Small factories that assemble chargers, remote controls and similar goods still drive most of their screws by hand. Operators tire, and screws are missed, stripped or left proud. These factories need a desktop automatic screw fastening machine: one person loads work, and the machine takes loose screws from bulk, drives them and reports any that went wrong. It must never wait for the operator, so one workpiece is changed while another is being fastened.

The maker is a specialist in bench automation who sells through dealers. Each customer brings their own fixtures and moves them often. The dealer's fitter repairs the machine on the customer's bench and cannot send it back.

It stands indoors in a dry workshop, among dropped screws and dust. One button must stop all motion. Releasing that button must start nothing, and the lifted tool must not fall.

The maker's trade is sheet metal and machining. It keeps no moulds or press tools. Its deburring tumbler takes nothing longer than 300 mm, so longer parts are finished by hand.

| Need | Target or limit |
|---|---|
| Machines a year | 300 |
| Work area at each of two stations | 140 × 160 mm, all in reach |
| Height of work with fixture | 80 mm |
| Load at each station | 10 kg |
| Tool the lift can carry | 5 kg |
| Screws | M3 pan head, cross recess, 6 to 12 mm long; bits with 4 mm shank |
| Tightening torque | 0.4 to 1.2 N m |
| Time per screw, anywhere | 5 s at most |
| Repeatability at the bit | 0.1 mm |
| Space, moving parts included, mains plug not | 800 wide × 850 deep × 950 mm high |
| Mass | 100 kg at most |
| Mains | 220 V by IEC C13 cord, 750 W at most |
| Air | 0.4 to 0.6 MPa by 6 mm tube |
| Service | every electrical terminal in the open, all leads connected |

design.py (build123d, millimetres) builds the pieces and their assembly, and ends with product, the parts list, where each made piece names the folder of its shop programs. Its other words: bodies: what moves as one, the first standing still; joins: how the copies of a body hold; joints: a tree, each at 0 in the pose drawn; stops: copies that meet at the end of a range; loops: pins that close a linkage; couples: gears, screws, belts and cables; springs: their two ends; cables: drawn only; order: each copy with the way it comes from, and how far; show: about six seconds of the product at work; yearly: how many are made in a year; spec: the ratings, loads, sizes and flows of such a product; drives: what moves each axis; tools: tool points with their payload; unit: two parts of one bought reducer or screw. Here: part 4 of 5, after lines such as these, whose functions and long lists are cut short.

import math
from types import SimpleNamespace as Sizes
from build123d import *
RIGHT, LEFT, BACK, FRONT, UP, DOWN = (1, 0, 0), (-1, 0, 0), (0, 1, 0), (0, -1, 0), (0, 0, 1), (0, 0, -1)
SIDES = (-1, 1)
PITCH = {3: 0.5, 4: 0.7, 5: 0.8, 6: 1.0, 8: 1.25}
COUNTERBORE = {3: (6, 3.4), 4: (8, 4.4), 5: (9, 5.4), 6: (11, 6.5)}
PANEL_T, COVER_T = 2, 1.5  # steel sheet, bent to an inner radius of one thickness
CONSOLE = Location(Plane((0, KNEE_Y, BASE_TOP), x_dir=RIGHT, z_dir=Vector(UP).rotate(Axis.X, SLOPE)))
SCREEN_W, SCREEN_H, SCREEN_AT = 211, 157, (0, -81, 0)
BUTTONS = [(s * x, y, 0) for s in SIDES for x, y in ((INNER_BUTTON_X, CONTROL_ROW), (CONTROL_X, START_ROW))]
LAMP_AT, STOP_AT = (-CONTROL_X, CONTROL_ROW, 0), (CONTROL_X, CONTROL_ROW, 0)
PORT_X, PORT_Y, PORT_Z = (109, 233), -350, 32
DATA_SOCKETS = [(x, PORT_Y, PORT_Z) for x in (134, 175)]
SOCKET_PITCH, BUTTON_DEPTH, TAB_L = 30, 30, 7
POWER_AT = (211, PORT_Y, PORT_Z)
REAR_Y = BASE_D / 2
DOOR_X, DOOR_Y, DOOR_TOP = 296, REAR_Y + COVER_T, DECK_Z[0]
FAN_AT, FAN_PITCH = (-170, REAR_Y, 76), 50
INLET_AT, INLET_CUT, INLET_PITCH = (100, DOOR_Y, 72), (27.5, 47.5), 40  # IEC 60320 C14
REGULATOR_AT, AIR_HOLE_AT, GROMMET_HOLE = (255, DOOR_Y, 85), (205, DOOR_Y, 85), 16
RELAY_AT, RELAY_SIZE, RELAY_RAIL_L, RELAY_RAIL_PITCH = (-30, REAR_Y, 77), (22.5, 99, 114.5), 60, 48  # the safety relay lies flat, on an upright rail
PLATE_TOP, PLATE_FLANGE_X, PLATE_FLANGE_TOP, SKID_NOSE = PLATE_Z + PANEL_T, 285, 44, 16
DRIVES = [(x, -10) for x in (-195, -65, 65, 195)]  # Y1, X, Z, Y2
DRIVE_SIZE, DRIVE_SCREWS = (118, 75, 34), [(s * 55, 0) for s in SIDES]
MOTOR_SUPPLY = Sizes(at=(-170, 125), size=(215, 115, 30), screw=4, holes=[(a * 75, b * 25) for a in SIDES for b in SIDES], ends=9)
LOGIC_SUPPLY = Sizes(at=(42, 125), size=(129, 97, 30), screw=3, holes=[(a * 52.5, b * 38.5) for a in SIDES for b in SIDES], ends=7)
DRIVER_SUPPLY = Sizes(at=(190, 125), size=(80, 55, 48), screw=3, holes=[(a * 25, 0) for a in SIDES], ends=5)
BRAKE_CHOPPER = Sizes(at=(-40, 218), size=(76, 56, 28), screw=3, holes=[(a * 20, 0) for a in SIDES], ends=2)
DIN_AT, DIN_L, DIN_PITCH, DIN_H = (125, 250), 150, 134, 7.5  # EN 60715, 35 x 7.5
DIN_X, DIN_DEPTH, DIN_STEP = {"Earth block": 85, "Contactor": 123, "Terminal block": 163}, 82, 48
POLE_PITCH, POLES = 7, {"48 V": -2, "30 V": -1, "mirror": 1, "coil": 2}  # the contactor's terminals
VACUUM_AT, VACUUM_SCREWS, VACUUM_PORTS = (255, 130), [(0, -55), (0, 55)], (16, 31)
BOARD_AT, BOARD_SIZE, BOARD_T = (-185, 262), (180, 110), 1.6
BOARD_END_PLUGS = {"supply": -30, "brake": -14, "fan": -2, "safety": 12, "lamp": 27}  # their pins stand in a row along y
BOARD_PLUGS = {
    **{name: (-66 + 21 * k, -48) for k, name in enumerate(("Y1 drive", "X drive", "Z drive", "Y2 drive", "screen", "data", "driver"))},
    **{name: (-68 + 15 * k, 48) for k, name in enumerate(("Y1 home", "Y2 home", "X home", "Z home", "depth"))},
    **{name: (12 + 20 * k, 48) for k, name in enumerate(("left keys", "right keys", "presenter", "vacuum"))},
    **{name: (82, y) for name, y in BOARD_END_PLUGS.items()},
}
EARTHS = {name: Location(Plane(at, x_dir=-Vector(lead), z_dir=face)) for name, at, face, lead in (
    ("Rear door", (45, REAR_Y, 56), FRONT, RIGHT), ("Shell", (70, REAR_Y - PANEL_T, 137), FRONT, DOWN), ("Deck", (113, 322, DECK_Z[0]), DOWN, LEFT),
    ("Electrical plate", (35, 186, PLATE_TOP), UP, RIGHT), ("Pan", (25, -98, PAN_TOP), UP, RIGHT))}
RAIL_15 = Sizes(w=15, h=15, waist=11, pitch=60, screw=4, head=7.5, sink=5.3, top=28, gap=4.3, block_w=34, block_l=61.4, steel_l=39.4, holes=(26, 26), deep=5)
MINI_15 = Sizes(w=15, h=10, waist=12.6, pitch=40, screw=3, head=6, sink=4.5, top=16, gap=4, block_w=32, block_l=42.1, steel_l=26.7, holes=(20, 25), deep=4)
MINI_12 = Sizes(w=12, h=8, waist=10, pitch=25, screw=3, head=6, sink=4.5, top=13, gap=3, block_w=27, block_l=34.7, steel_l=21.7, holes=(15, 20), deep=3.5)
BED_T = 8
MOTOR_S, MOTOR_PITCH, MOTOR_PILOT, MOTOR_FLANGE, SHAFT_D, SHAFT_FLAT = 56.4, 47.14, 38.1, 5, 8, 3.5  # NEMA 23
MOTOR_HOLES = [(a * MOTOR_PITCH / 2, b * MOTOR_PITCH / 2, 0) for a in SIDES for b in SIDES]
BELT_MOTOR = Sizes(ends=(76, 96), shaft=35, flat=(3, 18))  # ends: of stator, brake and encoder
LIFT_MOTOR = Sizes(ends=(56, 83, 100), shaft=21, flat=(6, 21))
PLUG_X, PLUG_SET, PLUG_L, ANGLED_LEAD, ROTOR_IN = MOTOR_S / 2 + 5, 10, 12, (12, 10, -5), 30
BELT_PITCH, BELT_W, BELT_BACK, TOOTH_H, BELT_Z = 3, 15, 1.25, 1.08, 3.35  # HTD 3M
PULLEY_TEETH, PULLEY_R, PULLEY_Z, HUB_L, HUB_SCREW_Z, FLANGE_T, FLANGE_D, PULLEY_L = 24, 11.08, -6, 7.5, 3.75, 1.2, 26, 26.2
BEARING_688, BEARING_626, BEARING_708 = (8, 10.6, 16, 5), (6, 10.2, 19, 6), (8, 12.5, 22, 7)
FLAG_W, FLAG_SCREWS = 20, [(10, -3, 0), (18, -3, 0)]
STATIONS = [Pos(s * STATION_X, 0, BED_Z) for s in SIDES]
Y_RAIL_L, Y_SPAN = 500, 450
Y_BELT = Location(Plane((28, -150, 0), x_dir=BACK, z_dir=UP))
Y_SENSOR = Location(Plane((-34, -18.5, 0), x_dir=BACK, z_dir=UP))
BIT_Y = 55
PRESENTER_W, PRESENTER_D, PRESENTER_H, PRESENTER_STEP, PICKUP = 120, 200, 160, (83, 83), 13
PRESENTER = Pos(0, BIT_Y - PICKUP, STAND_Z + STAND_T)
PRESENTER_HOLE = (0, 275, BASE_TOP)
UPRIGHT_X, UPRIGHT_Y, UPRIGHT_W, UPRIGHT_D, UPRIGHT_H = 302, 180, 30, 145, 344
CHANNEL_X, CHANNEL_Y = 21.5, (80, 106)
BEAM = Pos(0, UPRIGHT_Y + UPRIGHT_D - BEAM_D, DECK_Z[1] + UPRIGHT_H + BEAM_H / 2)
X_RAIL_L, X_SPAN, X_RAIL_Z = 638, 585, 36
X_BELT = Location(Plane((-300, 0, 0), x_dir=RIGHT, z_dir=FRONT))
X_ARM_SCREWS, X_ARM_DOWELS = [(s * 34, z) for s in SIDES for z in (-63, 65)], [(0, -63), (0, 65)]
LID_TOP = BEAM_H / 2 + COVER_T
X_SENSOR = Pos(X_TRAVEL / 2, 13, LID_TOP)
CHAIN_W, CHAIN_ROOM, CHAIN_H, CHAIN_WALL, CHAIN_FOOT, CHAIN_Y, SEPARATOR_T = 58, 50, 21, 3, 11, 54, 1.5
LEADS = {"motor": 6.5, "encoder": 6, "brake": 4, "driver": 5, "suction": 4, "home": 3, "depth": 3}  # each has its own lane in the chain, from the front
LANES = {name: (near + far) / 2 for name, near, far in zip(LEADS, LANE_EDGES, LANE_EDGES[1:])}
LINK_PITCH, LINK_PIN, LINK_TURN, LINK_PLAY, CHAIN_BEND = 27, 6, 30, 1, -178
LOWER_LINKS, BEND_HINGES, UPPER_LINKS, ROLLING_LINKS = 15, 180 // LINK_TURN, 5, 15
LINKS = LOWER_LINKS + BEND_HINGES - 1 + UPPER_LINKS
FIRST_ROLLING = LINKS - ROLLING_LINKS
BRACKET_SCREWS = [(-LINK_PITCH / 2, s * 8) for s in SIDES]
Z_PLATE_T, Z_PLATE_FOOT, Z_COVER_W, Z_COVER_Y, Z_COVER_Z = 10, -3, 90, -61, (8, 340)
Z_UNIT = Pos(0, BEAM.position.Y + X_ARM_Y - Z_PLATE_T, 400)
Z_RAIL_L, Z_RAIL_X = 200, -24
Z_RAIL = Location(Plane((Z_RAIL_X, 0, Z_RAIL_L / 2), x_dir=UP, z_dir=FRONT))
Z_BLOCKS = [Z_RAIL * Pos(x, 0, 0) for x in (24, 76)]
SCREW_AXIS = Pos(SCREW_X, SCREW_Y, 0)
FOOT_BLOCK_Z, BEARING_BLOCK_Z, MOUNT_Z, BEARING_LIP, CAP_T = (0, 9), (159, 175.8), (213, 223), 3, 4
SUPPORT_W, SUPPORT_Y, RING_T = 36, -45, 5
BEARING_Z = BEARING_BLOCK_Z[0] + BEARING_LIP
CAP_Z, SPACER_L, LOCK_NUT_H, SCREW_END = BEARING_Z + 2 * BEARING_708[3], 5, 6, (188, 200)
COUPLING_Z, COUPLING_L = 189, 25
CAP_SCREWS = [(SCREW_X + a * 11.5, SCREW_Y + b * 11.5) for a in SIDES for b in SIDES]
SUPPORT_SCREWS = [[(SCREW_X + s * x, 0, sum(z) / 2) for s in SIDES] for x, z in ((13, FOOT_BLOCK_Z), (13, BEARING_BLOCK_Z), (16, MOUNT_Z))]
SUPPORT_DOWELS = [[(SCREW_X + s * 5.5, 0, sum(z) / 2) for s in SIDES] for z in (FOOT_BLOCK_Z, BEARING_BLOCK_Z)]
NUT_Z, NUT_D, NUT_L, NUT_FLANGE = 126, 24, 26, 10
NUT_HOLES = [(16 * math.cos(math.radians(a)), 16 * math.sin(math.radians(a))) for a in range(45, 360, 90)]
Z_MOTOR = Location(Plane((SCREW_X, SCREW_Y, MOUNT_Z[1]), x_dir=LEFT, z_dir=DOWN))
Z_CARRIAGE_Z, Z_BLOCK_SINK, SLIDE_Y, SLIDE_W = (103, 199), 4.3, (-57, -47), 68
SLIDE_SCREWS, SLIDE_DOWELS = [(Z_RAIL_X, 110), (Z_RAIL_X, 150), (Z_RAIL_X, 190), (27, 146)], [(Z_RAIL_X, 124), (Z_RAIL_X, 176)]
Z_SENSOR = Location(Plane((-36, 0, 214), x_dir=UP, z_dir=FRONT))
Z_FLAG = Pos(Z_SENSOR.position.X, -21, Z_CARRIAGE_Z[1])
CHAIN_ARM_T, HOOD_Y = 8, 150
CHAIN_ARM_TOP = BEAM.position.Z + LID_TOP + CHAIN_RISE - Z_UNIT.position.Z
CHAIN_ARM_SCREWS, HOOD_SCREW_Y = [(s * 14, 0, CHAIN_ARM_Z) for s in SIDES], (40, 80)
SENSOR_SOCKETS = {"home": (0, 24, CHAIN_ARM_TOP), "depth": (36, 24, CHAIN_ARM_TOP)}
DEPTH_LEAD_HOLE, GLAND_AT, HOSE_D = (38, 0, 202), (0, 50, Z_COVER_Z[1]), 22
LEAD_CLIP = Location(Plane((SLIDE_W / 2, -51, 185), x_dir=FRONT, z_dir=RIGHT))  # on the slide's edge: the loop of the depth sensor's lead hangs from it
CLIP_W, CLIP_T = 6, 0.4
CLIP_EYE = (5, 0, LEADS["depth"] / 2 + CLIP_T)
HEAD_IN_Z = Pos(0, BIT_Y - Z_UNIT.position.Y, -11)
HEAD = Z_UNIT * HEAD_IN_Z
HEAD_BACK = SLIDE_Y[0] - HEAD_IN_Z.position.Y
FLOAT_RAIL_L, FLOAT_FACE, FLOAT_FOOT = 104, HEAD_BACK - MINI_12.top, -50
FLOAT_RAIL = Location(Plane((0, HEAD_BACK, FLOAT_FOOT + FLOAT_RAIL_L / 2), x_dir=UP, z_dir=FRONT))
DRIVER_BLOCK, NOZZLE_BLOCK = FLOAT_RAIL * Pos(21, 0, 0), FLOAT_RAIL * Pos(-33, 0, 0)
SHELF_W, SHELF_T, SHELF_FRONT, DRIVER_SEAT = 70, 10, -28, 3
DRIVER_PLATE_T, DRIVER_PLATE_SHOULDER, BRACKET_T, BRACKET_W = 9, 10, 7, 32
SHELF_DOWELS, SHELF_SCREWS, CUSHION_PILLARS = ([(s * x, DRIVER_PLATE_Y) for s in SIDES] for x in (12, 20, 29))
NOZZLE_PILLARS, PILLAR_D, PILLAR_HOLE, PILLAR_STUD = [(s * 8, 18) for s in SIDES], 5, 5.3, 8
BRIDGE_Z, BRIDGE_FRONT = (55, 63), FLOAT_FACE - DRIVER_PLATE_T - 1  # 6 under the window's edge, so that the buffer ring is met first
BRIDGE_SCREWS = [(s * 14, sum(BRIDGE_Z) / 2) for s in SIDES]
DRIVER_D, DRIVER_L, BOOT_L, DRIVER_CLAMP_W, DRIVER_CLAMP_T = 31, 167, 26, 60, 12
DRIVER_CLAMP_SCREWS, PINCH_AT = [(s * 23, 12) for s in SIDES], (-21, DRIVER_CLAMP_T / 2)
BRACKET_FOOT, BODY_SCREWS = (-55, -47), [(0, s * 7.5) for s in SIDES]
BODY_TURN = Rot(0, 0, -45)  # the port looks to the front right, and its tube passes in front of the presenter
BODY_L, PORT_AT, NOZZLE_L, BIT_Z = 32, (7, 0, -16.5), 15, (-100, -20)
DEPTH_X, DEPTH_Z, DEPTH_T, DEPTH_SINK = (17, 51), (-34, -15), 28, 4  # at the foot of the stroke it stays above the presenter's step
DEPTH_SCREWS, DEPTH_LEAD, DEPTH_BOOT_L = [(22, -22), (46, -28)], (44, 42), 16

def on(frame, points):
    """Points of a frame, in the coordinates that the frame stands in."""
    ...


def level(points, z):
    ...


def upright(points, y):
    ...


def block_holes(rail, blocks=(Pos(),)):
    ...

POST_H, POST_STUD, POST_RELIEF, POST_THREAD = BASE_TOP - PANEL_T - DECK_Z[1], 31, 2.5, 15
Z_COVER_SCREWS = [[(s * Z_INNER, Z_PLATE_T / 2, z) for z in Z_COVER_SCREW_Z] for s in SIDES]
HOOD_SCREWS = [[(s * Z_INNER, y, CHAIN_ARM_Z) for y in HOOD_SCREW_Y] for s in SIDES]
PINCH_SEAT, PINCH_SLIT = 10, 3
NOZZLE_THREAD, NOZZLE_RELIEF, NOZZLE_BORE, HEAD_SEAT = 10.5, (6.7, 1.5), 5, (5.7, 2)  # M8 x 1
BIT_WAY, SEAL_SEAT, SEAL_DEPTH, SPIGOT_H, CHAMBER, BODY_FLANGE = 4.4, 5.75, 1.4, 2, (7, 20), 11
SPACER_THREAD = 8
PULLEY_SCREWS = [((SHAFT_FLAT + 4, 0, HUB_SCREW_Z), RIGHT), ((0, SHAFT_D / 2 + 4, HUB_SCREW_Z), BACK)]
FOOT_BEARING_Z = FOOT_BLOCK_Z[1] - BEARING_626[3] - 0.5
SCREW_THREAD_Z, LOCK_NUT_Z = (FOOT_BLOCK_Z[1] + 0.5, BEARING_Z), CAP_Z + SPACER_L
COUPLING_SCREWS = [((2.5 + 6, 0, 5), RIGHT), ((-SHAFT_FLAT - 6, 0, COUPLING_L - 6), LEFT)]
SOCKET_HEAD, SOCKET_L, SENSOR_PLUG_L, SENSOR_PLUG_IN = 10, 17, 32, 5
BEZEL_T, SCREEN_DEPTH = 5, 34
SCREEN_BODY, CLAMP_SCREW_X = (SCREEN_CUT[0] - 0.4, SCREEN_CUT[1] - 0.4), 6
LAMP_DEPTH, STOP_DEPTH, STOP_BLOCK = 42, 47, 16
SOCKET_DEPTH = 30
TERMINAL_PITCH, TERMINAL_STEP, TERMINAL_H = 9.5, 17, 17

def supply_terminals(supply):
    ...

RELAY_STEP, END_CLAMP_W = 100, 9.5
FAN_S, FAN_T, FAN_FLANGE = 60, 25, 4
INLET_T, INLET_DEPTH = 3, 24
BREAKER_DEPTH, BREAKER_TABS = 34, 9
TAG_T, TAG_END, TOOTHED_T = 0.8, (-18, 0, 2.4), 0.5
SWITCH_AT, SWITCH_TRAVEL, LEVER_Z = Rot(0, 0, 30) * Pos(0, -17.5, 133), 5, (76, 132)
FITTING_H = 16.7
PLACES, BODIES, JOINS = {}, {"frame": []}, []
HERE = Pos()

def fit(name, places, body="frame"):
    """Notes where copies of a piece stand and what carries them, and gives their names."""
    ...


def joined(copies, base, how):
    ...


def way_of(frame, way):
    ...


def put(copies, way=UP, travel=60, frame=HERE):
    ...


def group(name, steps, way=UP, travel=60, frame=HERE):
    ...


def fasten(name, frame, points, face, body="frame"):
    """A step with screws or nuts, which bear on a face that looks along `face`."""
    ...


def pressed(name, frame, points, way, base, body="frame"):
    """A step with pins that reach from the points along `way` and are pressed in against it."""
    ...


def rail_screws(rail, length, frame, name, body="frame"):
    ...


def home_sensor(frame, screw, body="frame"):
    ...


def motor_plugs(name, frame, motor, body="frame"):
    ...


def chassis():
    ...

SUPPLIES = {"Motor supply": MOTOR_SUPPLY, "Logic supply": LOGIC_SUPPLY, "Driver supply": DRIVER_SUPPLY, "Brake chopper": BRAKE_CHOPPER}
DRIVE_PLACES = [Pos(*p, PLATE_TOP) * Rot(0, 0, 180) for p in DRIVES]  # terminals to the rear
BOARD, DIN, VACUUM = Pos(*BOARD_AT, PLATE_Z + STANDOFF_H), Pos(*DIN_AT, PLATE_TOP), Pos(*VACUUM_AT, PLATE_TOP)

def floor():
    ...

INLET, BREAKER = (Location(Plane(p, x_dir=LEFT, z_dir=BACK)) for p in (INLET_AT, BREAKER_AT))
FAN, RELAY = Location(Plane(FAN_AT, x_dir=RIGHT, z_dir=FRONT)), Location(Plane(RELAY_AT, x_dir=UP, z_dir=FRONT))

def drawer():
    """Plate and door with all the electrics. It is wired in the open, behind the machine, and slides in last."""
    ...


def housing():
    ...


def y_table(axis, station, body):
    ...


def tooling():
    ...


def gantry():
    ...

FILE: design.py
def z_unit():
    body, axis, motor, coupling = "carriage", Z_UNIT * SCREW_AXIS, Z_UNIT * Z_MOTOR, Z_UNIT * SCREW_AXIS * Pos(0, 0, COUPLING_Z)
    plate, carriage = fit("Z plate", Z_UNIT, body), fit("Z carriage", Z_UNIT, "slide")
    upper, lower = fit("Bearing block", Z_UNIT, body), fit("Foot block", Z_UNIT, body)
    back, sockets = Z_PLATE_T - COUNTERBORE[4][1], [Z_UNIT * Pos(*p) for p in SENSOR_SOCKETS.values()]
    joined(["Foot bearing inner ring-1"], ["Ball screw-1"], "press")

    def bearing(name, z, way=UP):
        return put(fit(f"{name} inner ring", axis * Pos(0, 0, z), "z rotor") + fit(f"{name} outer ring", axis * Pos(0, 0, z), body), way)

    return group("z unit", [
        put(plate),
        put(fit("Z rail", Z_UNIT * Z_RAIL, body), FRONT),
        rail_screws(MINI_15, Z_RAIL_L, Z_UNIT * Z_RAIL, "Cap screw M3x12", body),
        *[put(fit("Z block", Z_UNIT * block, "slide"), DOWN, 220) for block in Z_BLOCKS[::-1]],
        put(carriage, FRONT),
        fasten("Cap screw M3x30", Z_UNIT, upright(block_holes(MINI_15, Z_BLOCKS), SLIDE_Y[1] + Z_BLOCK_SINK), FRONT, "slide"),
        *group("upper support", [put(upper), put(joined(fit("Buffer ring", axis * Pos(0, 0, BEARING_BLOCK_Z[0] - RING_T), body), upper, "glue"), DOWN)], FRONT),
        fasten("Cap screw M4x16", Z_UNIT, upright(SUPPORT_SCREWS[1], back), BACK, body),
        put(fit("Ball screw", axis, "z rotor") + fit("Ball nut", axis, "slide"), DOWN, 220),
        fasten("Button screw M4x20", axis, level(NUT_HOLES, NUT_Z - NUT_FLANGE), DOWN, "slide"),  # low heads leave the buffer ring room to give
        *[bearing("Thrust bearing", BEARING_Z + k * BEARING_708[3]) for k in range(2)],
        put(fit("Bearing cap", Z_UNIT * Pos(0, 0, CAP_Z), body)),
        fasten("Cap screw M3x10", Z_UNIT, level(CAP_SCREWS, CAP_Z + CAP_T), UP, body),
        put(fit("Bearing spacer", axis * Pos(0, 0, CAP_Z), "z rotor")),
        fasten("Lock nut", axis, [(0, 0, LOCK_NUT_Z)], UP, "z rotor"),
        put(joined(fit("Buffer ring", axis * Pos(0, 0, FOOT_BLOCK_Z[1]), body), lower, "glue"), DOWN),
        bearing("Foot bearing", FOOT_BEARING_Z, DOWN),
        put(lower, DOWN),
        fasten("Cap screw M4x16", Z_UNIT, upright(SUPPORT_SCREWS[0], back), BACK, body),
        pressed("Dowel 3x16", Z_UNIT, upright(sum(SUPPORT_DOWELS, []), -7), BACK, plate, body),
        put(fit("Coupling", coupling, "z rotor")),
        put(fit("Motor mount", Z_UNIT, body)),
        fasten("Cap screw M4x16", Z_UNIT, upright(SUPPORT_SCREWS[2], back), BACK, body),
        *group("arm", [
            put(fit("Chain arm", Z_UNIT, body)),
            put(fit("Sensor socket", sockets, body)),
            fasten("Sensor socket nut", Z_UNIT, level(SENSOR_SOCKETS.values(), CHAIN_ARM_TOP - CHAIN_ARM_T), DOWN, body),
        ], BACK),
        fasten("Cap screw M4x16", Z_UNIT, upright(CHAIN_ARM_SCREWS, COUNTERBORE[4][1]), FRONT, body),
        put(fit("Lift motor", motor, body) + fit("Lift motor brake", motor, body) + fit("Lift motor encoder", motor, body) + fit("Lift motor shaft", motor, "z rotor")),
        {**fasten("Cap screw M4x12", motor, level(MOTOR_HOLES, -MOTOR_FLANGE), DOWN, body), "travel": 120},
        motor_plugs("Lift motor plug", motor, LIFT_MOTOR, body),
        put(fit("Sensor plug", [socket * Pos(0, 0, SENSOR_PLUG_IN - SOCKET_L) for socket in sockets], body), DOWN, 15),
        *[fasten("Set screw M4x6", coupling, [point], way, "z rotor") for point, way in COUPLING_SCREWS],
        *home_sensor(Z_UNIT * Z_SENSOR, "Cap screw M3x10", body),
        put(fit("Home flag", Z_UNIT * Z_FLAG, "slide"), FRONT),
        fasten("Button screw M3x6", Z_UNIT * Z_FLAG, level(FLAG_SCREWS, COVER_T), UP, "slide"),
        pressed("Dowel 4x16", Z_UNIT, upright(SLIDE_DOWELS, SLIDE_Y[1] + 8), FRONT, carriage, "slide"),
        put(fit("Z slide", Z_UNIT, "slide"), FRONT),
        fasten("Cap screw M4x12", Z_UNIT, upright(SLIDE_SCREWS, SLIDE_Y[0] + COUNTERBORE[4][1]), FRONT, "slide"),
    ], FRONT, 200) + [fasten("Cap screw M5x30", BEAM, upright(X_ARM_SCREWS, -RAIL_15.top), BACK, body)]


NOZZLE_BODY = HEAD * Pos(0, 0, BRACKET_FOOT[0]) * BODY_TURN

def head():
    rail, shelf = HEAD * FLOAT_RAIL, fit("Driver shelf", HEAD, "cushion")
    holder = [
        put(shelf),
        pressed("Dowel 3x16", HEAD, level(SHELF_DOWELS, 0.5 - SHELF_T), UP, shelf, "cushion"),
        put(fit("Driver plate", HEAD, "cushion")),
        fasten("Cap screw M4x12", HEAD, level(SHELF_SCREWS, COUNTERBORE[4][1] - SHELF_T), DOWN, "cushion"),
    ]
    suction = [
        put(fit("Nozzle body", NOZZLE_BODY, "nozzle")),
        put(fit("Bit seal", NOZZLE_BODY * Pos(0, 0, 2.5 - SEAL_DEPTH), "nozzle")),
        put(fit("Nozzle", NOZZLE_BODY * Pos(0, 0, -BODY_L), "nozzle"), DOWN),
        fasten("Vacuum fitting", NOZZLE_BODY, [PORT_AT], RIGHT, "nozzle"),
        put(fit("Nozzle bracket", HEAD, "nozzle")),
        fasten("Cap screw M3x10", HEAD * BODY_TURN, level(BODY_SCREWS, BRACKET_FOOT[1] - COUNTERBORE[3][1]), UP, "nozzle"),
    ]
    clamp = fit("Driver clamp", HEAD, "cushion")
    driver = joined(fit("Screwdriver", HEAD, "cushion"), clamp, "clamp") + fit("Screwdriver switch", HEAD * SWITCH_AT, "cushion") + fit("Screwdriver lever", HEAD, "cushion")
    driver += fit("Screwdriver torque nut", HEAD, "cushion") + (chuck := fit("Screwdriver chuck", HEAD, "spindle"))
    return [
        put(fit("Float rail", rail, "slide"), FRONT),
        rail_screws(MINI_12, FLOAT_RAIL_L, rail, "Cap screw M3x12", "slide"),
        put(fit("Float block", HEAD * DRIVER_BLOCK, "cushion"), DOWN, 100),
        put(fit("Float block", HEAD * NOZZLE_BLOCK, "nozzle"), DOWN, 60),
        *group("suction", suction, FRONT),
        fasten("Cap screw M3x10", HEAD, upright(block_holes(MINI_12, [NOZZLE_BLOCK]), FLOAT_FACE - BRACKET_T), FRONT, "nozzle"),
        *group("holder", holder, FRONT),
        fasten("Cap screw M3x12", HEAD, upright(block_holes(MINI_12, [DRIVER_BLOCK]), FLOAT_FACE - DRIVER_PLATE_T), FRONT, "cushion"),
        put(fit("Spring bridge", HEAD, "slide"), FRONT),
        fasten("Cap screw M4x30", HEAD, upright(BRIDGE_SCREWS, BRIDGE_FRONT), FRONT, "slide"),
        put(fit("Cushion spring", [HEAD * Pos(*p, DRIVER_PLATE_SHOULDER) for p in CUSHION_PILLARS], "slide"), FRONT),
        put(fit("Cushion pillar", [HEAD * Pos(*p, BRIDGE_Z[0]) for p in CUSHION_PILLARS], "slide"), DOWN, 90),
        put(fit("Nozzle spring", [HEAD * Pos(*p, BRACKET_FOOT[1]) for p in NOZZLE_PILLARS], "cushion"), FRONT),
        put(fit("Nozzle pillar", [HEAD * Pos(*p, -SHELF_T) for p in NOZZLE_PILLARS], "cushion"), DOWN),
        put(fit("Depth sensor", HEAD, "slide") + fit("Depth sensor boot", HEAD * Pos(*DEPTH_LEAD, DEPTH_Z[1]), "slide"), RIGHT),
        fasten("Cap screw M3x30", HEAD, upright(DEPTH_SCREWS, HEAD_BACK - DEPTH_T + DEPTH_SINK), FRONT, "slide"),
        put(fit("Cable clip", Z_UNIT * LEAD_CLIP, "slide"), RIGHT),
        fasten("Button screw M3x6", Z_UNIT * LEAD_CLIP, [(0, 0, 2 * CLIP_T)], UP, "slide"),
        put(clamp),
        *group("driver", [put(driver), put(joined(fit("Bit", HEAD, "spindle"), chuck, "snap"), DOWN, 30)], travel=120),  # a ball under a sprung sleeve catches the bit
        fasten("Cap screw M4x20", HEAD, [(PINCH_SEAT, *PINCH_AT)], RIGHT, "cushion"),
        fasten("Cap screw M4x20", HEAD, level(DRIVER_CLAMP_SCREWS, DRIVER_CLAMP_T), UP, "cushion"),  # last, so that the clamp follows the screwdriver
        put(fit("Screwdriver plug", HEAD * Pos(0, 0, DRIVER_L), "cushion"), travel=20),
    ]


def link_angles(x):
    """How far each link is turned against the one before when the carriage stands at x: the bend rolls half as far."""
    start = LOWER_LINKS - x / (2 * LINK_PITCH)
    return [LINK_TURN * max(0, min(k + 1, start + BEND_HINGES) - max(k, start)) for k in range(LINKS)]


def chain_places():
    places = [BEAM * Pos(CHAIN_BEND + (LOWER_LINKS + 1) * LINK_PITCH, CHAIN_Y, LID_TOP + CHAIN_FOOT)]
    for angle in link_angles(0) + [0]:
        places.append(places[-1] * Pos(-LINK_PITCH, 0, 0) * Rot(0, angle, 0))
    return places


FIXED_END, *LINK_PLACES, MOVING_END = chain_places()
LINK_BODIES = ["frame"] * FIRST_ROLLING + [f"link {k + 1}" for k in range(FIRST_ROLLING, LINKS)]
GLAND = Z_UNIT * Pos(*GLAND_AT)


def covers():
    hood = [put(fit("Hood", Z_UNIT, "carriage")), put(fit("Hose gland", GLAND, "carriage")), fasten("Hose gland nut", GLAND, [(0, 0, -COVER_T)], DOWN, "carriage")]
    left, right = ([(s * Z_COVER_W / 2, y, z) for x, y, z in side + top] for s, side, top in zip(SIDES, Z_COVER_SCREWS, HOOD_SCREWS))
    return [
        put(fit("Chain tail", FIXED_END) + fit("Chain bracket", MOVING_END, "carriage"), travel=30),
        fasten("Button screw M4x10", FIXED_END, level(BRACKET_SCREWS, CHAIN_WALL - CHAIN_H / 2), UP),
        fasten("Button screw M4x10", MOVING_END, level(BRACKET_SCREWS, CHAIN_H / 2 - CHAIN_WALL), DOWN, "carriage"),
        # the links are snapped together and laid in as one length
        *[{"put": fit("Chain link", place, body), "in_place": "opened"} for place, body in list(zip(LINK_PLACES, LINK_BODIES))[FIRST_ROLLING:]],
        put(fit("Z cover", Z_UNIT, "carriage"), travel=350),
        *group("hood", hood, travel=100),
        fasten("Cap screw M3x6", Z_UNIT, left[:1], LEFT, "carriage"),
        fasten("Button screw M3x6", Z_UNIT, left[1:], LEFT, "carriage"),
        fasten("Button screw M3x6", Z_UNIT, right, RIGHT, "carriage"),
    ]


# Set screws, pillars, the idlers' nuts and every screw on a moving piece go in with medium thread-locking fluid.
ORDER = [*chassis(), *floor(), *housing(), *y_table("y1", STATIONS[0], "left table"), *y_table("y2", STATIONS[1], "right table"), *tooling(), *gantry(), *z_unit(), *head(), *covers(), *drawer()]


# Cables and tubes. The hose, the screwdriver's lead, the vacuum tube and the depth sensor's lead hang in front

BEND_RADIUS = 3.5  # diameters


def mark(body, point, direction):
    return [body, [round(v, 2) for v in point], [round(v, 4) + 0.0 for v in Vector(direction).normalized()]]


def way(d, corners, body="frame", frame=HERE):
    """Straight runs from corner to corner, with a bend at each."""
    points = [Vector(p) for p in on(frame, corners)]
    runs = [b - a for a, b in zip(points, points[1:])]
    marks = [mark(body, points[0], runs[0])]
    for corner, before, after in zip(points[1:], runs, runs[1:]):
        back = BEND_RADIUS * d * math.tan(math.radians(before.get_angle(after)) / 2)
        marks += [mark(body, corner - before.normalized() * back, before), mark(body, corner + after.normalized() * back, after)]
    marks.append(mark(body, points[-1], runs[-1]))
    return [m for m, last in zip(marks, [None] + marks) if not last or math.dist(m[1], last[1]) > 1]


def curve(points, start, end):
    """A free sweep through (body, point) pairs."""
    ways = [start, *((Vector(b[1]) - Vector(p[1])).normalized() + (Vector(p[1]) - Vector(a[1])).normalized() for a, p, b in zip(points, points[1:], points[2:])), end]
    return [mark(body, point, direction) for (body, point), direction in zip(points, ways)]


def cable(d, finish, *parts):
    return {"d": d, "finish": finish, "through": sum(parts, [])}


def rise(point, z):
    return [point, (*point[:2], z)]


def drop(point, z):
    return rise(point, z)[::-1]


def wire(d, finish, corners):
    return cable(d, finish, way(d, corners))


def jumper(d, finish, start, end, z, *over):
    """From one terminal up to the height z, across, and down to another."""
    return wire(d, finish, rise(start, z) + level(over, z) + drop(end, z))


def drive_end(k, use):
    return on(DRIVE_PLACES[k], [({"return": -42.5, "power": -37.5, "motor": -17.5, "encoder": 7.5, "step": 32.5}[use], 6.5 - DRIVE_SIZE[1] / 2, 22)])[0]


def supply_end(supply, k):
    return on(Pos(*supply.at, PLATE_TOP) * supply_terminals(supply), [(TERMINAL_PITCH * (k - (supply.ends - 1) / 2), 0, TERMINAL_H)])[0]


def din_end(name, x, side=-1):
    return (DIN_X[name] + x, DIN_AT[1] + side * 34, PLATE_TOP + DIN_STEP)


def pole(name, side=-1):
    return din_end("Contactor", POLE_PITCH * POLES[name], side)


def relay_end(k, side, out):
    """Out of one of the four terminals at either end of the safety relay; side 1 is toward the board."""
    return on(RELAY, [(5.2 * (k - 1.5), side * (RELAY_SIZE[1] / 2 - 7), RELAY_STEP + z) for z in (0, out)])


def plug(name, shift=0):
    """A header of the board, or the pin that stands so far along its row."""
    along = Vector(BACK if name in BOARD_END_PLUGS else RIGHT)
    return on(BOARD, [Vector(*BOARD_PLUGS[name], BOARD_T + 2) + along * shift])[0]


def behind(place, depth):
    """Out of the back of something on the console."""
    return on(CONSOLE * Pos(*place), [(0, 0, -depth), (0, 0, -depth - 16)])


def motor_end(frame, k, out):
    z = PLUG_SET - BELT_MOTOR.ends[k]
    return on(frame, [(PLUG_X + PLUG_L, 0, z), (PLUG_X + PLUG_L + out, 0, z)])


POWER, SIGNAL, JACKET, MOTOR_LEAD, ENCODER_LEAD, EARTH, AIR = "red plastic", "grey plastic", "black rubber", "orange plastic", "green plastic", "#a8c020 plastic", "blue plastic"
CHANNEL_MID, RISER_SLANT = UPRIGHT_Y + sum(CHANNEL_Y) / 2, 158
RISERS = {"motor": (0, -8.5, 98), "brake": (0, -2, 103.5), "suction": (0, 3.5, 92.5), "depth": (0, 8.5, 106),  # row and place in the channel, and level under the deck
          "encoder": (1, -8.5, 98), "driver": (1, -2, 103.5), "home": (1, 3.5, 93), "X home": (1, 8.5, 107),
          "X motor": (1, -5, 98), "X encoder": (1, 5, 104.5)}  # these two in the left upright
# Every lead between machine and drawer is tied under the deck at the rear and to the drawer at its middle, and hangs free between:
# the drawer comes out 360 with all leads on, and every terminal then lies in the open.
DECK_TIE, DRAWER_TIE = 310, 90


def service_loop(x, back_x, z, inset=0):
    """Of a lead from the front: to its tie under the deck, and forward again to its tie on the drawer."""
    return [(x, DECK_TIE - inset, z), (back_x, DECK_TIE - inset, z), (back_x, DRAWER_TIE + inset, z)]


def to_terminal(end, z, inset=0):
    """On from the tie on the drawer."""
    return [(end[0], DRAWER_TIE + inset, z), *drop(end, z)]


def up_the_upright(side, name, top):
    """From the tie on the drawer back to the deck's window, slantwise through it, and up the channel."""
    row, y, z = RISERS[name]
    slant, x, y = RISER_SLANT + 8.5 * row, UPRIGHT_X + 8 + 8 * row, CHANNEL_MID + y
    return [(side * (slant + z), DRAWER_TIE, z), (side * (slant + z), y, z), (side * x, y, x - slant), (side * x, y, top)]


def to_the_head(name, finish, start, *rest):
    """From the drawer up the right upright, across the beam's end and through the chain, in which each lead keeps its lane."""
    beam, (x, y, z) = BEAM.position.Z, on(FIXED_END, [(0, LANES[name], 0)])[0]
    climb = up_the_upright(1, name, beam - 30) + [(x + 26, y, beam + 25), (x + 26, y, z), (x, y, z)]
    links = [mark(body, on(place, [(-LINK_PITCH / 2, LANES[name], 0)])[0], way_of(place, LEFT)) for place, body in list(zip(LINK_PLACES, LINK_BODIES))[FIRST_ROLLING - 1:]]
    return cable(LEADS[name], finish, way(LEADS[name], start + climb), links, *rest)


def in_the_hood(name, corners):
    x, y, z = on(Z_UNIT.inverse() * MOVING_END, [(-LINK_PITCH, LANES[name], 0)])[0]
    return way(LEADS[name], [(x, y, z), (corners[0][0], y, z), *corners], "carriage", Z_UNIT)


def to_lift_motor(name, k, turn_x, turn_y):
    """Across the hood and through the notch in the Z plate. The lowest lead lies on the chain arm, and dips in front of it."""
    x, y, z = on(Z_MOTOR * Pos(PLUG_X, 0, PLUG_SET - LIFT_MOTOR.ends[k]), [ANGLED_LEAD])[0]
    over = max(z, CHAIN_ARM_TOP + 4.5)
    dip = [(x, Z_PLATE_T - 1, over), (x, y + 6, z)] * (over > z)
    return in_the_hood(name, [(turn_x, turn_y, over), (x, 30, over), *dip, (x, y, z)])


def to_sensor_socket(name, turn_x):
    x, y, z = SENSOR_SOCKETS[name]
    return in_the_hood(name, [(turn_x, 70, z + 36), (x, y, z + 36), (x, y, z + SOCKET_HEAD)])


def sensor_plug_end(name):
    x, y, z = SENSOR_SOCKETS[name]
    return (x, y, z - SOCKET_L + SENSOR_PLUG_IN - SENSOR_PLUG_L)


HOSE = [("carriage", (12, 198, 795)), ("carriage", (66, 158, 837)), ("carriage", (111, 102, 775)), ("slide", (81, 64, 683))]
HOSE_END, HOSE_END_WAY = (27, BIT_Y, 637), (-0.85, 0, -0.5)


def in_the_hose(shift, end, direction):
    points = [("carriage", on(GLAND, [(0, 0, 3)])[0]), *HOSE, *end]
    return curve([(body, (x + shift, y, z)) for body, (x, y, z) in points], UP, direction)


def to_the_gland(name, shift, x):
    return in_the_hood(name, [(x, 82, CHAIN_ARM_TOP + CHAIN_FOOT), (shift, GLAND_AT[1], CHAIN_ARM_TOP + CHAIN_FOOT + 6), (shift, GLAND_AT[1], GLAND_AT[2] - 10)])


def tag(frame):
    """Out of a ring terminal."""
    return on(frame, [TAG_END, Vector(TAG_END) + Vector(LEFT) * 14])


def earth_cables():
    """From the inlet to the door's stud and to the earth block, and from the block to each of the other points."""
    x, y, z = INLET_AT[0], DOOR_Y - INLET_DEPTH, INLET_AT[2] - 12
    door, shell, deck, plate, pan = (tag(EARTHS[name]) for name in ("Rear door", "Shell", "Deck", "Electrical plate", "Pan"))
    return [wire(2.5, EARTH, corners) for corners in (
        [(x, y, z), (x, y - 12, z), (door[1][0], y - 12, door[1][2]), door[1], door[0]],
        [(x, y, z), (x, y - 18, z), (x - 15, y - 18, 88), *drop(din_end("Earth block", 0, 1), 88)],
        [*rise(shell[0], 101), (50, DECK_TIE, 101), (50, DRAWER_TIE, 101), *to_terminal(din_end("Earth block", -10), 101)],
        [*deck, (deck[1][0] - 25, DECK_TIE, 104), (deck[1][0] - 25, DRAWER_TIE - 4, 104), *to_terminal(din_end("Earth block", 0), 104, -4)],
        [pan[0], *rise(pan[1], 97), *service_loop(pan[1][0], 36, 97), *to_terminal(din_end("Earth block", 10), 97)],
        [plate[0], *rise(plate[1], 86), *drop(din_end("Earth block", -10, 1), 86)],
        [*rise(din_end("Earth block", 10, 1), 85), (DIN_X["Earth block"] + 10, 304, 85), (DIN_X["Terminal block"] + 10, 304, 85), *drop(din_end("Terminal block", 10, 1), 85)],
    )]


def mains_cables():
    x, y, z = INLET_AT[0], DOOR_Y - INLET_DEPTH, INLET_AT[2] + 15
    feed, load = on(BREAKER, [(0, s * BREAKER_TABS, -BREAKER_DEPTH - TAB_L) for s in (1, -1)])
    motor, logic, driver = supply_end(MOTOR_SUPPLY, 7), supply_end(LOGIC_SUPPLY, 5), supply_end(DRIVER_SUPPLY, 4)
    return [
        wire(2.5, "brown plastic", [(x + 6, y, z), (x + 6, feed[1] - 11, z), (feed[0], feed[1] - 11, feed[2]), feed]),
        wire(2.5, "brown plastic", [load, (load[0], load[1] - 11, load[2]), (load[0] + 10, load[1] - 11, 90), *drop(din_end("Terminal block", -10, 1), 90)]),
        wire(2.5, "blue plastic", [(x - 6, y, z), (x - 6, y - 22, z), (x + 30, y - 22, 94), (DIN_X["Terminal block"], y - 22, 94), *drop(din_end("Terminal block", 0, 1), 94)]),
        *[jumper(4, JACKET, din_end("Terminal block", shift), end, 89.5, (DIN_X["Terminal block"] + shift, lane), (end[0], lane))
          for shift, end, lane in ((-10, motor, 186), (0, logic, 181), (10, driver, 176))],
    ]


def stop_cables():
    """What the contactor switches, and what tells the safety relay to let it close."""
    bus, tool = supply_end(MOTOR_SUPPLY, 1), supply_end(DRIVER_SUPPLY, 0)
    coil, mirror = relay_end(0, -1, 12), relay_end(1, -1, 16)
    board = relay_end(3, 1, 20)
    return [
        jumper(4, POWER, bus, pole("48 V", 1), 93, (-30, bus[1]), (70, pole("48 V", 1)[1])),
        *[jumper(4, POWER, pole("48 V"), drive_end(k, "power"), 89.5, (pole("48 V")[0], 80 - 5 * k)) for k in range(4)],
        jumper(4, POWER, pole("48 V"), supply_end(BRAKE_CHOPPER, 0), 93),
        jumper(LEADS["driver"], JACKET, tool, pole("30 V", 1), 93, (205, pole("30 V", 1)[1])),
        wire(2.5, POWER, [*coil, (40, *coil[1][1:]), (40, 298, 89), (pole("coil")[0], 302, 89), *drop(pole("coil", 1), 89)]),
        wire(1.6, SIGNAL, [*mirror, (46, *mirror[1][1:]), (46, 294, 82), (pole("mirror")[0], 297, 82), *drop(pole("mirror", 1), 82)]),
        wire(3, SIGNAL, [*board, (plug("safety")[0], *board[1][1:]), *drop(plug("safety"), board[1][2])]),
    ]


def return_cables():
    """Back to the supplies' minus terminals: from the drives, two to a terminal, from the brake chopper and from the contactor's coil."""
    z, ends = 63, [drive_end(k, "return") for k in range(len(DRIVES))]
    return [
        *[jumper(4, JACKET, end, supply_end(MOTOR_SUPPLY, 3 + k // 2), z, (end[0], end[1] + 28)) for k, end in enumerate(ends)],
        jumper(4, JACKET, supply_end(BRAKE_CHOPPER, 1), supply_end(MOTOR_SUPPLY, 5), z),
        jumper(2.5, JACKET, pole("coil"), supply_end(LOGIC_SUPPLY, 3), 84),
    ]


def console_cables():
    tab, switch = BUTTON_DEPTH + TAB_L, (POWER_AT[0], PORT_Y + BUTTON_DEPTH + TAB_L, PORT_Z)

    def to_relay(k, side, z, inset):
        end, before = relay_end(k, side, 25)
        return [(end[0] - 20 * side, DRAWER_TIE + inset, z), (end[0], 200, z), before, end]

    def from_the_front(d, finish, start, k, z, rest):
        """Between the two Y motors, in the k-th lane of its level."""
        inset = k * (2 if d < 2 else 4.5)
        return wire(d, finish, [*start, (inset - 64, -188, z), *service_loop(inset - 64, 12 - inset + 10 * (d > 2), z, inset), *rest(z, inset)])

    def landing(end, aside=0):
        return lambda z, inset: [*to_terminal((end[0] + aside, *end[1:]), z, inset)[:-1], end]

    # a core to each terminal. The reset button, beside the stop, lies in series with the contactor's mirror contact
    cores = [(BUTTONS[0], tab, plug("left keys", -2), plug("left keys", 2)), (BUTTONS[1], tab, plug("left keys"), plug("left keys", 2)),
             (BUTTONS[3], tab, plug("right keys", -2), plug("right keys", 2))]
    thin = [(place, depth, s, landing(end)) for place, depth, *ends in cores for s, end in zip(SIDES, ends)]
    thin += [(LAMP_AT, LAMP_DEPTH, s, landing(plug("lamp", s), s)) for s in SIDES]
    thin += [(BUTTONS[2], tab, -1, lambda z, inset: to_relay(1, 1, z, inset)), (BUTTONS[2], tab, 1, landing(pole("mirror")))]
    leads = [from_the_front(1.6, JACKET if s > 0 else SIGNAL, behind((place[0] + 5.5 * s, place[1]), depth), k, 106, rest) for k, (place, depth, s, rest) in enumerate(thin)]
    thick = [
        (4, SIGNAL, behind((-60, SCREEN_AT[1]), SCREEN_DEPTH), landing(plug("screen"))),
        *[(3, SIGNAL, [(x, y + COVER_T + SOCKET_DEPTH, z), (x, -290, z)], landing(plug("data", 5 * k - 2.5))) for k, (x, y, z) in enumerate(DATA_SOCKETS)],
        (2.5, POWER, [(switch[0] - 4, *switch[1:]), (switch[0] - 4, -290, PORT_Z)], lambda z, inset: drop(supply_end(LOGIC_SUPPLY, 1), z)),
        (2.5, POWER, [(switch[0] + 4, *switch[1:]), (switch[0] + 4, -284, PORT_Z)], landing(plug("supply", -2))),
        *[(2.5, "yellow plastic", behind((STOP_AT[0] + s * 5, STOP_AT[1]), STOP_DEPTH), lambda z, inset, k=k: to_relay(k, -1, z, inset)) for k, s in enumerate(SIDES, 2)],  # the stop's two channels
    ]
    return leads + [from_the_front(d, finish, start, k, 101, rest) for k, (d, finish, start, rest) in enumerate(thick)] + [
        jumper(2.5, JACKET, supply_end(LOGIC_SUPPLY, 2), plug("supply", 2), 68, (44, supply_end(LOGIC_SUPPLY, 2)[1]), (-50, plug("supply")[1] - 20)),
    ]


def base_cables():
    leads = [jumper(3, SIGNAL, plug(name), drive_end(k, "step"), 68 + 3 * k, (plug(name)[0], 44 + 4 * k), (drive_end(k, "step")[0], 44 + 4 * k)) for k, name in enumerate(("Y1 drive", "X drive", "Z drive", "Y2 drive"))]
    for s, k, station, name in zip(SIDES, (0, 3), STATIONS, ("Y1 home", "Y2 home")):
        flange, sensor = station * Y_BELT * Pos(0, 0, -BED_T), tuple((station * Y_SENSOR).position)
        for finish, stage, use, out, z in ((MOTOR_LEAD, 0, "motor", 24, 103), (ENCODER_LEAD, 1, "encoder", 44, 96)):
            socket = motor_end(flange, stage, out)
            leads.append(wire(LEADS[use], finish, [*socket, (*socket[1][:2], z), *service_loop(socket[0][0], socket[0][0] + 47 * s, z), *drop(drive_end(k, use), z)]))
        leads.append(wire(3, SIGNAL, [*rise(sensor, 102), *service_loop(sensor[0], sensor[0] + 24 * s, 102), *to_terminal(plug(name), 102)]))
    rear, hole = on(PRESENTER, [(0, PRESENTER_D, 30)])[0], PRESENTER_HOLE
    valve, outlet = on(VACUUM, [(0, -30, 62)])[0], on(Pos(*REGULATOR_AT), [(-26, 24, 0)])[0]
    port, fan = on(VACUUM, [(0, 51, VACUUM_PORTS[0])])[0], FAN_AT[0] + FAN_S / 2
    return leads + [
        wire(5, JACKET, [rear, (*hole[:2], rear[2]), (*hole[:2], 95), (hole[0], DRAWER_TIE - 10, 95), *to_terminal(plug("presenter"), 95, -10)]),
        *[wire(1.6, finish, [(fan, REAR_Y - 13, z), (fan + 16, REAR_Y - 13, z), (fan + 16, plug("fan")[1], z), *drop(plug("fan", shift), z)])
          for finish, z, shift in ((POWER, FAN_AT[2] + 1, -1.25), (JACKET, FAN_AT[2] - 1, 1.25))],
        jumper(3, SIGNAL, supply_end(DRIVER_SUPPLY, 2), plug("driver"), 84, (plug("driver")[0], DRIVER_SUPPLY.at[1])),
        wire(3, SIGNAL, [*rise(valve, 100), (valve[0] - 30, valve[1], 100), (valve[0] - 30, 196, 80), (plug("vacuum")[0], 196, 80), *drop(plug("vacuum"), 80)]),
        wire(6, AIR, [outlet, (AIR_HOLE_AT[0], *outlet[1:]), (AIR_HOLE_AT[0], 320, outlet[2]), (port[0] - 20, 250, port[2]), (port[0], 215, port[2]), port]),
    ]


def gantry_cables():
    beam, leads = BEAM.position.Z, []

    def from_terminal(end, name):
        """Up, and forward or back to the drawer's row of ties, under the heads of the posts' screws."""
        z = RISERS[name][2]
        return [*rise(end, z if end[1] > DRAWER_TIE else min(z, 96)), (end[0], DRAWER_TIE, z)]

    for finish, stage, use, out in ((MOTOR_LEAD, 0, "motor", 24), (ENCODER_LEAD, 1, "encoder", 32)):
        socket = motor_end(BEAM * X_BELT * Pos(0, 0, -BED_T), stage, out)[::-1]
        climb = up_the_upright(-1, f"X {use}", beam - 39)
        leads.append(wire(LEADS[use], finish, from_terminal(drive_end(1, use), f"X {use}") + climb + [(socket[0][0], climb[-1][1], beam - 39), *socket]))
    sensor, hole, home = tuple((BEAM * X_SENSOR).position), DEPTH_LEAD_HOLE, Z_SENSOR.position
    depth, boot = on(HEAD_IN_Z, [(*DEPTH_LEAD, DEPTH_Z[1] + DEPTH_BOOT_L)])[0], on(HEAD, [(0, 0, DRIVER_L + BOOT_L)])[0]
    eye = on(LEAD_CLIP, [CLIP_EYE])[0]
    suction, fitting = on(VACUUM, [(0, 51, VACUUM_PORTS[1])])[0], on(NOZZLE_BODY * Pos(*PORT_AT), [(FITTING_H, 0, 0)])[0]
    tube = [("slide", (x, BIT_Y - ahead, z)) for x, ahead, z in ((52, 0, 640), (50, 0, 573), (71, 8, 490), (83, 26, 410), (62, 40, 340))] + [("nozzle", fitting)]
    return leads + [
        wire(3, SIGNAL, from_terminal(plug("X home"), "X home") + up_the_upright(1, "X home", beam - 20) + drop(sensor, beam + 25)),
        to_the_head("motor", MOTOR_LEAD, from_terminal(drive_end(2, "motor"), "motor"), to_lift_motor("motor", 0, 12, 52)),
        to_the_head("encoder", ENCODER_LEAD, from_terminal(drive_end(2, "encoder"), "encoder"), to_lift_motor("encoder", 2, 17, 40)),
        to_the_head("brake", POWER, from_terminal(plug("brake"), "brake"), to_lift_motor("brake", 1, 22, 38)),
        to_the_head("home", SIGNAL, from_terminal(plug("Z home"), "home"), to_sensor_socket("home", 35)),
        to_the_head("depth", JACKET, from_terminal(plug("depth"), "depth"), to_sensor_socket("depth", 39)),
        cable(3, SIGNAL, way(3, [*rise(sensor_plug_end("home"), home.Z), (home.X, SENSOR_SOCKETS["home"][1], home.Z), (home.X, 0, home.Z)], "carriage", Z_UNIT)),
        cable(3, JACKET, way(3, [sensor_plug_end("depth"), (hole[0], SENSOR_SOCKETS["depth"][1], hole[2]), (hole[0], -12, hole[2]), (hole[0], -12, 100)], "carriage", Z_UNIT),
              way(3, [(39, -34, 180), (39, -34, 200), (*eye[:2], 200), (*eye[:2], eye[2] - CLIP_W), (39, -56, 7), (*depth[:2], depth[2] + 4), depth], "slide", Z_UNIT)),
        to_the_head("driver", JACKET, from_terminal(pole("30 V"), "driver"),
                    to_the_gland("driver", -2.5, 26.5), in_the_hose(-2.5, [("slide", HOSE_END), ("cushion", (boot[0] + 2.5, *boot[1:]))], DOWN)),
        to_the_head("suction", JACKET, [suction, (suction[0], 200, suction[2]), (283, 200, 72), (283, DRAWER_TIE, RISERS["suction"][2])],
                    to_the_gland("suction", 3, 31), in_the_hose(3, [(body, (x - 3, y, z)) for body, (x, y, z) in tube], way_of(NOZZLE_BODY, LEFT))),
        cable(HOSE_D, "black plastic", in_the_hose(0, [("slide", HOSE_END)], HOSE_END_WAY)),
    ]


CABLES = earth_cables() + mains_cables() + stop_cables() + console_cables() + base_cables() + gantry_cables() + return_cables()


# What the pieces are

def made(name, material, finish, **more):
    return {name: {"folder": name.lower().replace(" ", "_"), "material": material, "finish": finish, **more}}


def bought(what, **parts):
    """The parts of one unit: material, finish, grams and threads of each."""
    return {name.replace("_", " "): {"bought": what, "material": material, "finish": finish, "grams": grams, **({"threads": sum(threads, [])} if threads else {})}
            for name, (material, finish, grams, *threads) in parts.items()}


def threads(male, d, points, way, length, pitch=None):
    return [{"male": male, "d": d, "pitch": pitch or PITCH[d], "from": list(p), "to": list(Vector(p) + Vector(way) * length)} for p in points]


ORIGIN = [(0, 0, 0)]
STANDARDS = {"Cap screw": "ISO4762", "Button screw": "ISO7380", "Countersunk screw": "ISO10642", "Set screw": "ISO4026", "Nut": "ISO4032", "Thin nut": "ISO4035",
             "Washer": "ISO7089", "Dowel": "ISO2338", "Standoff": "STANDOFF", "Clinch nut": "CLINCH"}
ALUMINIUM, SHEET, GALVANISED, BAR = "aluminium 6061-T6", "steel DC01", "galvanised steel DX51D", "free-cutting steel 11SMnPb30"
WHITE, BLACK, GREY, BLUE, STEEL = "#e4e6ee paint", "black plastic", "light grey plastic", "#3f78c3 plastic", "stainless steel"
MADE = {
    (SHEET, WHITE): ["Shell", "Side panel", "Guard strip", "Port plate", "Rear door", "Y cover", "Left upright cover", "Right upright cover", "Beam end cover", "X cover", "Beam lid", "Motor lid", "Z cover", "Hood"],
    (GALVANISED, "zinc steel"): ["Pan", "Side rail", "Hatch", "Electrical plate", "Home flag", "X flag"],
    (ALUMINIUM, WHITE): ["Left upright", "Right upright"],
    (ALUMINIUM, "aluminium"): ["Deck", "Side frame", "Stand plate", "Tension slide", "Pulley bracket", "Belt clamp", "Belt jaw", "Y bed", "Y end block", "Saddle", "Table", "Fixture", "X end block", "X motor end block", "X carriage",
                               "Z plate", "Foot block", "Bearing block", "Bearing cap", "Motor mount", "Z carriage", "Z slide", "Chain arm", "Driver plate", "Driver shelf", "Spring bridge", "Nozzle bracket"],
    (ALUMINIUM, "black anodised"): ["Driver clamp"],
    ("aluminium 6063-T6", "aluminium"): ["Beam"],
    (BAR, "zinc steel"): ["Stand post"],
    ("stainless steel 303", STEEL): ["Idler pin", "Bearing spacer"],
    ("spring steel", "steel"): ["Cushion spring", "Nozzle spring"],
    ("acetal (POM)", BLACK): ["Nest plate"],
    ("rubber NBR", "black rubber"): ["Table pad", "Buffer ring"],
    ("FR4", "green"): ["Control board"],
}


def guide(name, rail, size, length, grams_per_mm, block_grams):
    block = ("bearing steel", "ground steel", block_grams, threads(False, rail.screw, block_holes(rail), DOWN, rail.deep))
    return bought(f"profile rail and carriage {size}, standard, {length} long", **{f"{name} rail": ("bearing steel", "ground steel", round(grams_per_mm * length)), f"{name} block": block})


def panel_threads(d, pitch, length, nut):
    return threads(True, d, ORIGIN, DOWN, length, pitch), threads(False, d, ORIGIN, UP, nut, pitch)


def supply_unit(name, what, grams):
    supply = SUPPLIES[name]
    return bought(what, **{name: ("aluminium", "aluminium", grams, threads(False, supply.screw, level(supply.holes, 0), UP, supply.screw))})


BUTTON_THREAD, POWER_THREAD, LAMP_THREAD, STOP_THREAD = (panel_threads(*t) for t in ((22, 1, 16, 3), (16, 1, 16, 3), (22, 1.5, 27, 5), (22, 1.5, 13, 6)))
GLAND_THREAD, CABLE_THREAD = (panel_threads(d, 1.5, 8, 5) for d in (25, 12))
PILLAR_THREAD = threads(True, 4, [(0, 0, PILLAR_STUD)], DOWN, PILLAR_STUD - 2)
PIECES = {
    **{name: entry for (material, finish), names in MADE.items() for one in names for name, entry in made(one, material, finish).items()},
    **made("Nozzle body", "brass C360", "brass", threads=threads(False, 8, [(0, 0, -BODY_L)], UP, NOZZLE_THREAD + 1.5, 1)),
    **made("Nozzle", "stainless steel 303", STEEL, threads=threads(True, 8, [(0, 0, NOZZLE_THREAD)], DOWN, NOZZLE_THREAD - NOZZLE_RELIEF[1], 1)),
    **{name: {"bought": f"{STANDARDS[kind]} {size}", **({"finish": STEEL} if kind == "Button screw" else {})} for name in PLACES for kind, _, size in [name.rpartition(" ")] if kind in STANDARDS and size[-1].isdigit()},
    "Earth stud": {"bought": "STUD M4x12"},
    **bought("diamond locating pin with shoulder, head 5 x 7, shank 3 x 9, hardened and ground", Diamond_pin=("tool steel", "ground steel", 1.4)),
    **bought("hexagon spacer M4 x 26, male and female, 7 across flats",
             Shell_spacer=("steel", "zinc steel", 8, threads(True, 4, ORIGIN, DOWN, SPACER_THREAD), threads(False, 4, [(0, 0, POST_H)], DOWN, SPACER_THREAD + 2))),
    **bought("toothed lock washer M4, DIN 6798 A", Toothed_washer=("spring steel", "zinc steel", 0.14)),
    **bought("shoulder screw 5 x 65, M4, stainless", Cushion_pillar=("stainless steel 303", STEEL, 12.5, PILLAR_THREAD)),
    **bought("shoulder screw 5 x 45, M4, stainless", Nozzle_pillar=("stainless steel 303", STEEL, 9.4, PILLAR_THREAD)),
    "Bit seal": {"bought": "ORING 4x1"},
    **{f"{name} {ring} ring": {"bought": f"BEARING {size}"} for name, size in (("Idler bearing", 688), ("Shaft bearing", 688), ("Foot bearing", 626)) for ring in ("inner", "outer")},
    **bought("angular-contact ball bearing 708, 8 x 22 x 7", Thrust_bearing_inner_ring=("bearing steel", "ground steel", 4), Thrust_bearing_outer_ring=("bearing steel", "ground steel", 8)),
    **guide("Y", RAIL_15, "15", Y_RAIL_L, 1.45, 180),
    **guide("X", RAIL_15, "15", X_RAIL_L, 1.45, 180),
    **guide("Z", MINI_15, "miniature 15", Z_RAIL_L, 1.06, 59),
    **guide("Float", MINI_12, "miniature 12", FLOAT_RAIL_L, 0.65, 34),
    **bought("closed-loop stepper motor NEMA 23, 1.9 N m, 4.2 A, shaft 8 x 35, with 1000-line encoder and keyed, latching plugs",
             Belt_motor=("steel", "black paint", 1020), Belt_motor_encoder=("pa6", BLACK, 70), Belt_motor_shaft=("steel", "steel", 25), Belt_motor_plug=("pa6", GREY, 3)),
    **bought("closed-loop stepper motor NEMA 23, 1.2 N m, 3 A, with 1000-line encoder, 24 V power-off brake 1 N m and keyed, angled plugs",
             Lift_motor=("steel", "black paint", 690), Lift_motor_brake=("steel", "steel", 300), Lift_motor_encoder=("pa6", BLACK, 60), Lift_motor_shaft=("steel", "steel", 20),
             Lift_motor_plug=("pa6", GREY, 4)),
    **bought("toothed idler HTD 3M, 24 teeth, 15 mm belt, bore 16 for two 688 bearings", Idler=("aluminium 6061", "aluminium", 10)),
    **bought("timing pulley HTD 3M, 24 teeth, 15 mm belt, bore 8", Pulley=("aluminium 6061", "aluminium", 19, *[threads(False, 4, [(8 * way[0], 8 * way[1], HUB_SCREW_Z)], -Vector(way), 4) for point, way in PULLEY_SCREWS])),
    **{name: {"bought": f"timing belt HTD 3M, 3 mm pitch, 15 wide, steel cords, open, {2 * span + PULLEY_TEETH * BELT_PITCH} long", "material": "rubber", "finish": "black rubber", "grams": grams, "flexible": True}
       for name, span, grams in (("Y belt", Y_SPAN, 35), ("X belt", X_SPAN, 45))},

    **bought("ball screw and nut 12 x 10, thread 150 long, 3.8 kN",
             Ball_screw=("bearing steel", "bright steel", 150, threads(True, 8, [(0, 0, SCREW_END[0])], DOWN, 9, 1)), Ball_nut=("bearing steel", "grey steel", 125)),
    **bought("bearing lock nut M8 x 1, self-locking", Lock_nut=("steel", "blackened steel", 4, threads(False, 8, ORIGIN, UP, LOCK_NUT_H, 1))),
    **bought("Oldham coupling 20 x 25, bores 6 and 8, 2 N m", Coupling=("aluminium", "aluminium", 17, *[threads(False, 4, [(10 * way[0], 0, point[2])], -Vector(way), 6) for point, way in COUPLING_SCREWS])),
    **bought("rubber machine foot 30 x 15 with M8 stud, 40 kg", Foot=("rubber", "black rubber", 25.6, threads(True, 8, ORIGIN, DOWN, 20))),
    **bought("polyurethane rubber buffer with stud 15 x 15, M4 x 10, 85 Shore A, 250 N/mm", Buffer=("rubber", "black rubber", 4.5, threads(True, 4, ORIGIN, DOWN, 10))),
    **bought("slotted photoelectric home switch, 24 V, NPN, 5 mm gap", Home_sensor=("pbt", BLACK, 3)),
    **bought("photoelectric distance sensor, 24 V, 2 to 25 mm, switching output, with lead", Depth_sensor=("zinc", "aluminium", 30), Depth_sensor_boot=("pvc", BLACK, 1)),
    **bought("steel P-clip for a 3 mm lead, 6 wide, for an M3 screw", Cable_clip=("steel", "zinc steel", 0.4)),
    **bought("M8 bulkhead socket, 3 poles, keyed, with locknut",
             Sensor_socket=("brass", "nickel", 9, threads(True, 8, ORIGIN, DOWN, SOCKET_L, 1)), Sensor_socket_nut=("brass", "nickel", 1, threads(False, 8, ORIGIN, UP, 3, 1))),
    **bought("M8 plug, 3 poles, keyed, with screw terminals", Sensor_plug=("pa6", BLACK, 5, threads(False, 8, ORIGIN, DOWN, SENSOR_PLUG_IN, 1))),
    **bought("cable chain 15 x 50, R52, 27 mm links, with separators and end brackets", Chain_link=("pa6", BLACK, 11), Chain_tail=("pa6", BLACK, 120), Chain_bracket=("pa6", BLACK, 9)),
    **bought("conduit gland M25 for 22 mm corrugated hose", Hose_gland=("pa6", BLACK, 5, GLAND_THREAD[0]), Hose_gland_nut=("pa6", BLACK, 2, GLAND_THREAD[1])),
    **bought("7-inch touchscreen panel, 800 x 480, 24 V 7 W, RS-232, with four clamps", Touchscreen=("abs", BLACK, 520), Screen_glass=("glass", "#20252e plastic", 40), Screen_clamp=("steel", "zinc steel", 5, threads(False, 4, [(CLAMP_SCREW_X, 0, -14)], DOWN, 4))),
    **bought("stainless push button, 22 mm hole, momentary, 24 V 5 A", Push_button=("stainless steel 304", STEEL, 34, BUTTON_THREAD[0]), Push_button_nut=("brass", "nickel", 5, BUTTON_THREAD[1])),
    **bought("black push button, 16 mm hole, latching, 24 V 5 A", Power_button=("aluminium", "black anodised", 13, POWER_THREAD[0]), Power_button_nut=("brass", "nickel", 3, POWER_THREAD[1])),
    **bought("signal lamp 22 mm, LED, 24 V AC/DC, white, screw terminals", Alarm_lamp=("pa6", "chrome", 14, LAMP_THREAD[0]), Alarm_lamp_lens=("pc", "white plastic", 3.6), Alarm_lamp_nut=("pa6", BLACK, 2, LAMP_THREAD[1])),
    **bought("emergency stop button, low mushroom head, 22 mm hole, twist release, 2 NC", Emergency_stop=("pa6", BLACK, 12, STOP_THREAD[0]), Emergency_stop_head=("pa6", "#c0141e plastic", 9),
             Emergency_stop_nut=("pa6", GREY, 2, STOP_THREAD[1]), Emergency_stop_contacts=("pa6", GREY, 28)),
    **bought("USB type B panel socket with lead", Data_socket=("pvc", BLACK, 9, threads(False, 3, [(s * SOCKET_PITCH / 2, 0, 0) for s in SIDES], DOWN, 6)), Data_socket_shell=("brass", "nickel", 2)),
    **bought("IEC C14 mains inlet with rocker switch and fuse, 250 V 10 A", Mains_inlet=("pa6", BLACK, 30)),
    **supply_unit("Motor supply", "enclosed power supply 48 V 350 W, 7.3 A, 215 x 115 x 30", 760),
    **supply_unit("Logic supply", "enclosed power supply 24 V 108 W, 4.5 A, 129 x 97 x 30", 340),
    **supply_unit("Driver supply", "screwdriver power supply 30 V 60 W with start input and torque-reached output", 220),
    **supply_unit("Brake chopper", "brake chopper with resistor, clamps at 52 V, 10 A peak, 20 W mean", 130),
    **bought("closed-loop stepper drive 24 to 80 V, 8 A peak, step and direction, keyed terminal plugs", Stepper_drive=("aluminium", "black anodised", 280)),
    **bought("DIN rail 35 x 7.5, 150 long", DIN_rail=("steel", "zinc steel", 51)),
    **bought("DIN rail 35 x 7.5, 60 long", Relay_rail=("steel", "zinc steel", 20)),
    **bought("end clamp, clips on a DIN rail", End_clamp=("pa6", GREY, 10)),
    **bought("thermal circuit breaker 250 V 6 A, push to reset, M12 bush",
             Breaker=("pa6", BLACK, 20, threads(True, 12, [(0, 0, 8)], DOWN, 8 + COVER_T, 1)), Breaker_nut=("brass", "nickel", 1.4, threads(False, 12, ORIGIN, UP, 3, 1))),
    **bought("earth terminal block, 6 ways, green and yellow, clips on a DIN rail", Earth_block=("pa6", EARTH, 80)),
    **bought("contactor 3 NO 25 A at 48 V DC and 1 NC mirror contact, coil 24 V DC 3 W with diode, clips on a DIN rail", Contactor=("pa6", GREY, 210)),
    **bought("safety relay 22.5 x 99 x 114.5, two channels, monitored reset, 24 V DC, 2 NO instant and 2 NO delayed by 0.5 s, push-in terminals, clips on a DIN rail", Safety_relay=("pa6", "yellow plastic", 180)),
    **bought("terminal block, 6 ways, 24 A, clips on a DIN rail", Terminal_block=("pa6", GREY, 90)),
    **bought("vacuum ejector with 24 V 1 W valve, filter and vacuum switch", Vacuum_unit=("pbt", GREY, 150)),
    **bought("air filter regulator with water trap and bracket, 6 mm push-in ports, 10 bar", Air_regulator=("aluminium", "aluminium", 190)),
    **bought("cooling fan 60 x 25, 24 V 2 W, 38 m3/h", Fan=("pbt, glass-filled", BLACK, 64)),
    "Grommet": {"bought": "rubber grommet for a 16 mm hole, 16 x 12, 1.5 mm panel", "material": "rubber", "finish": "black rubber", "grams": 1.4, "flexible": True},
    "Edge grommet": {"bought": "rubber grommet strip for the edge of a 1.5 mm panel, 165 long", "material": "rubber", "finish": "black rubber", "grams": 2, "flexible": True},
    **bought("nylon gland M12 for a 5 mm lead, with locknut", Cable_gland=("pa6", BLACK, 4, CABLE_THREAD[0]), Cable_gland_nut=("pa6", BLACK, 1, CABLE_THREAD[1])),
    **bought("ring terminal for an M4 earth stud, 1.5 mm2", Earth_terminal=("copper", "tin", 1)),
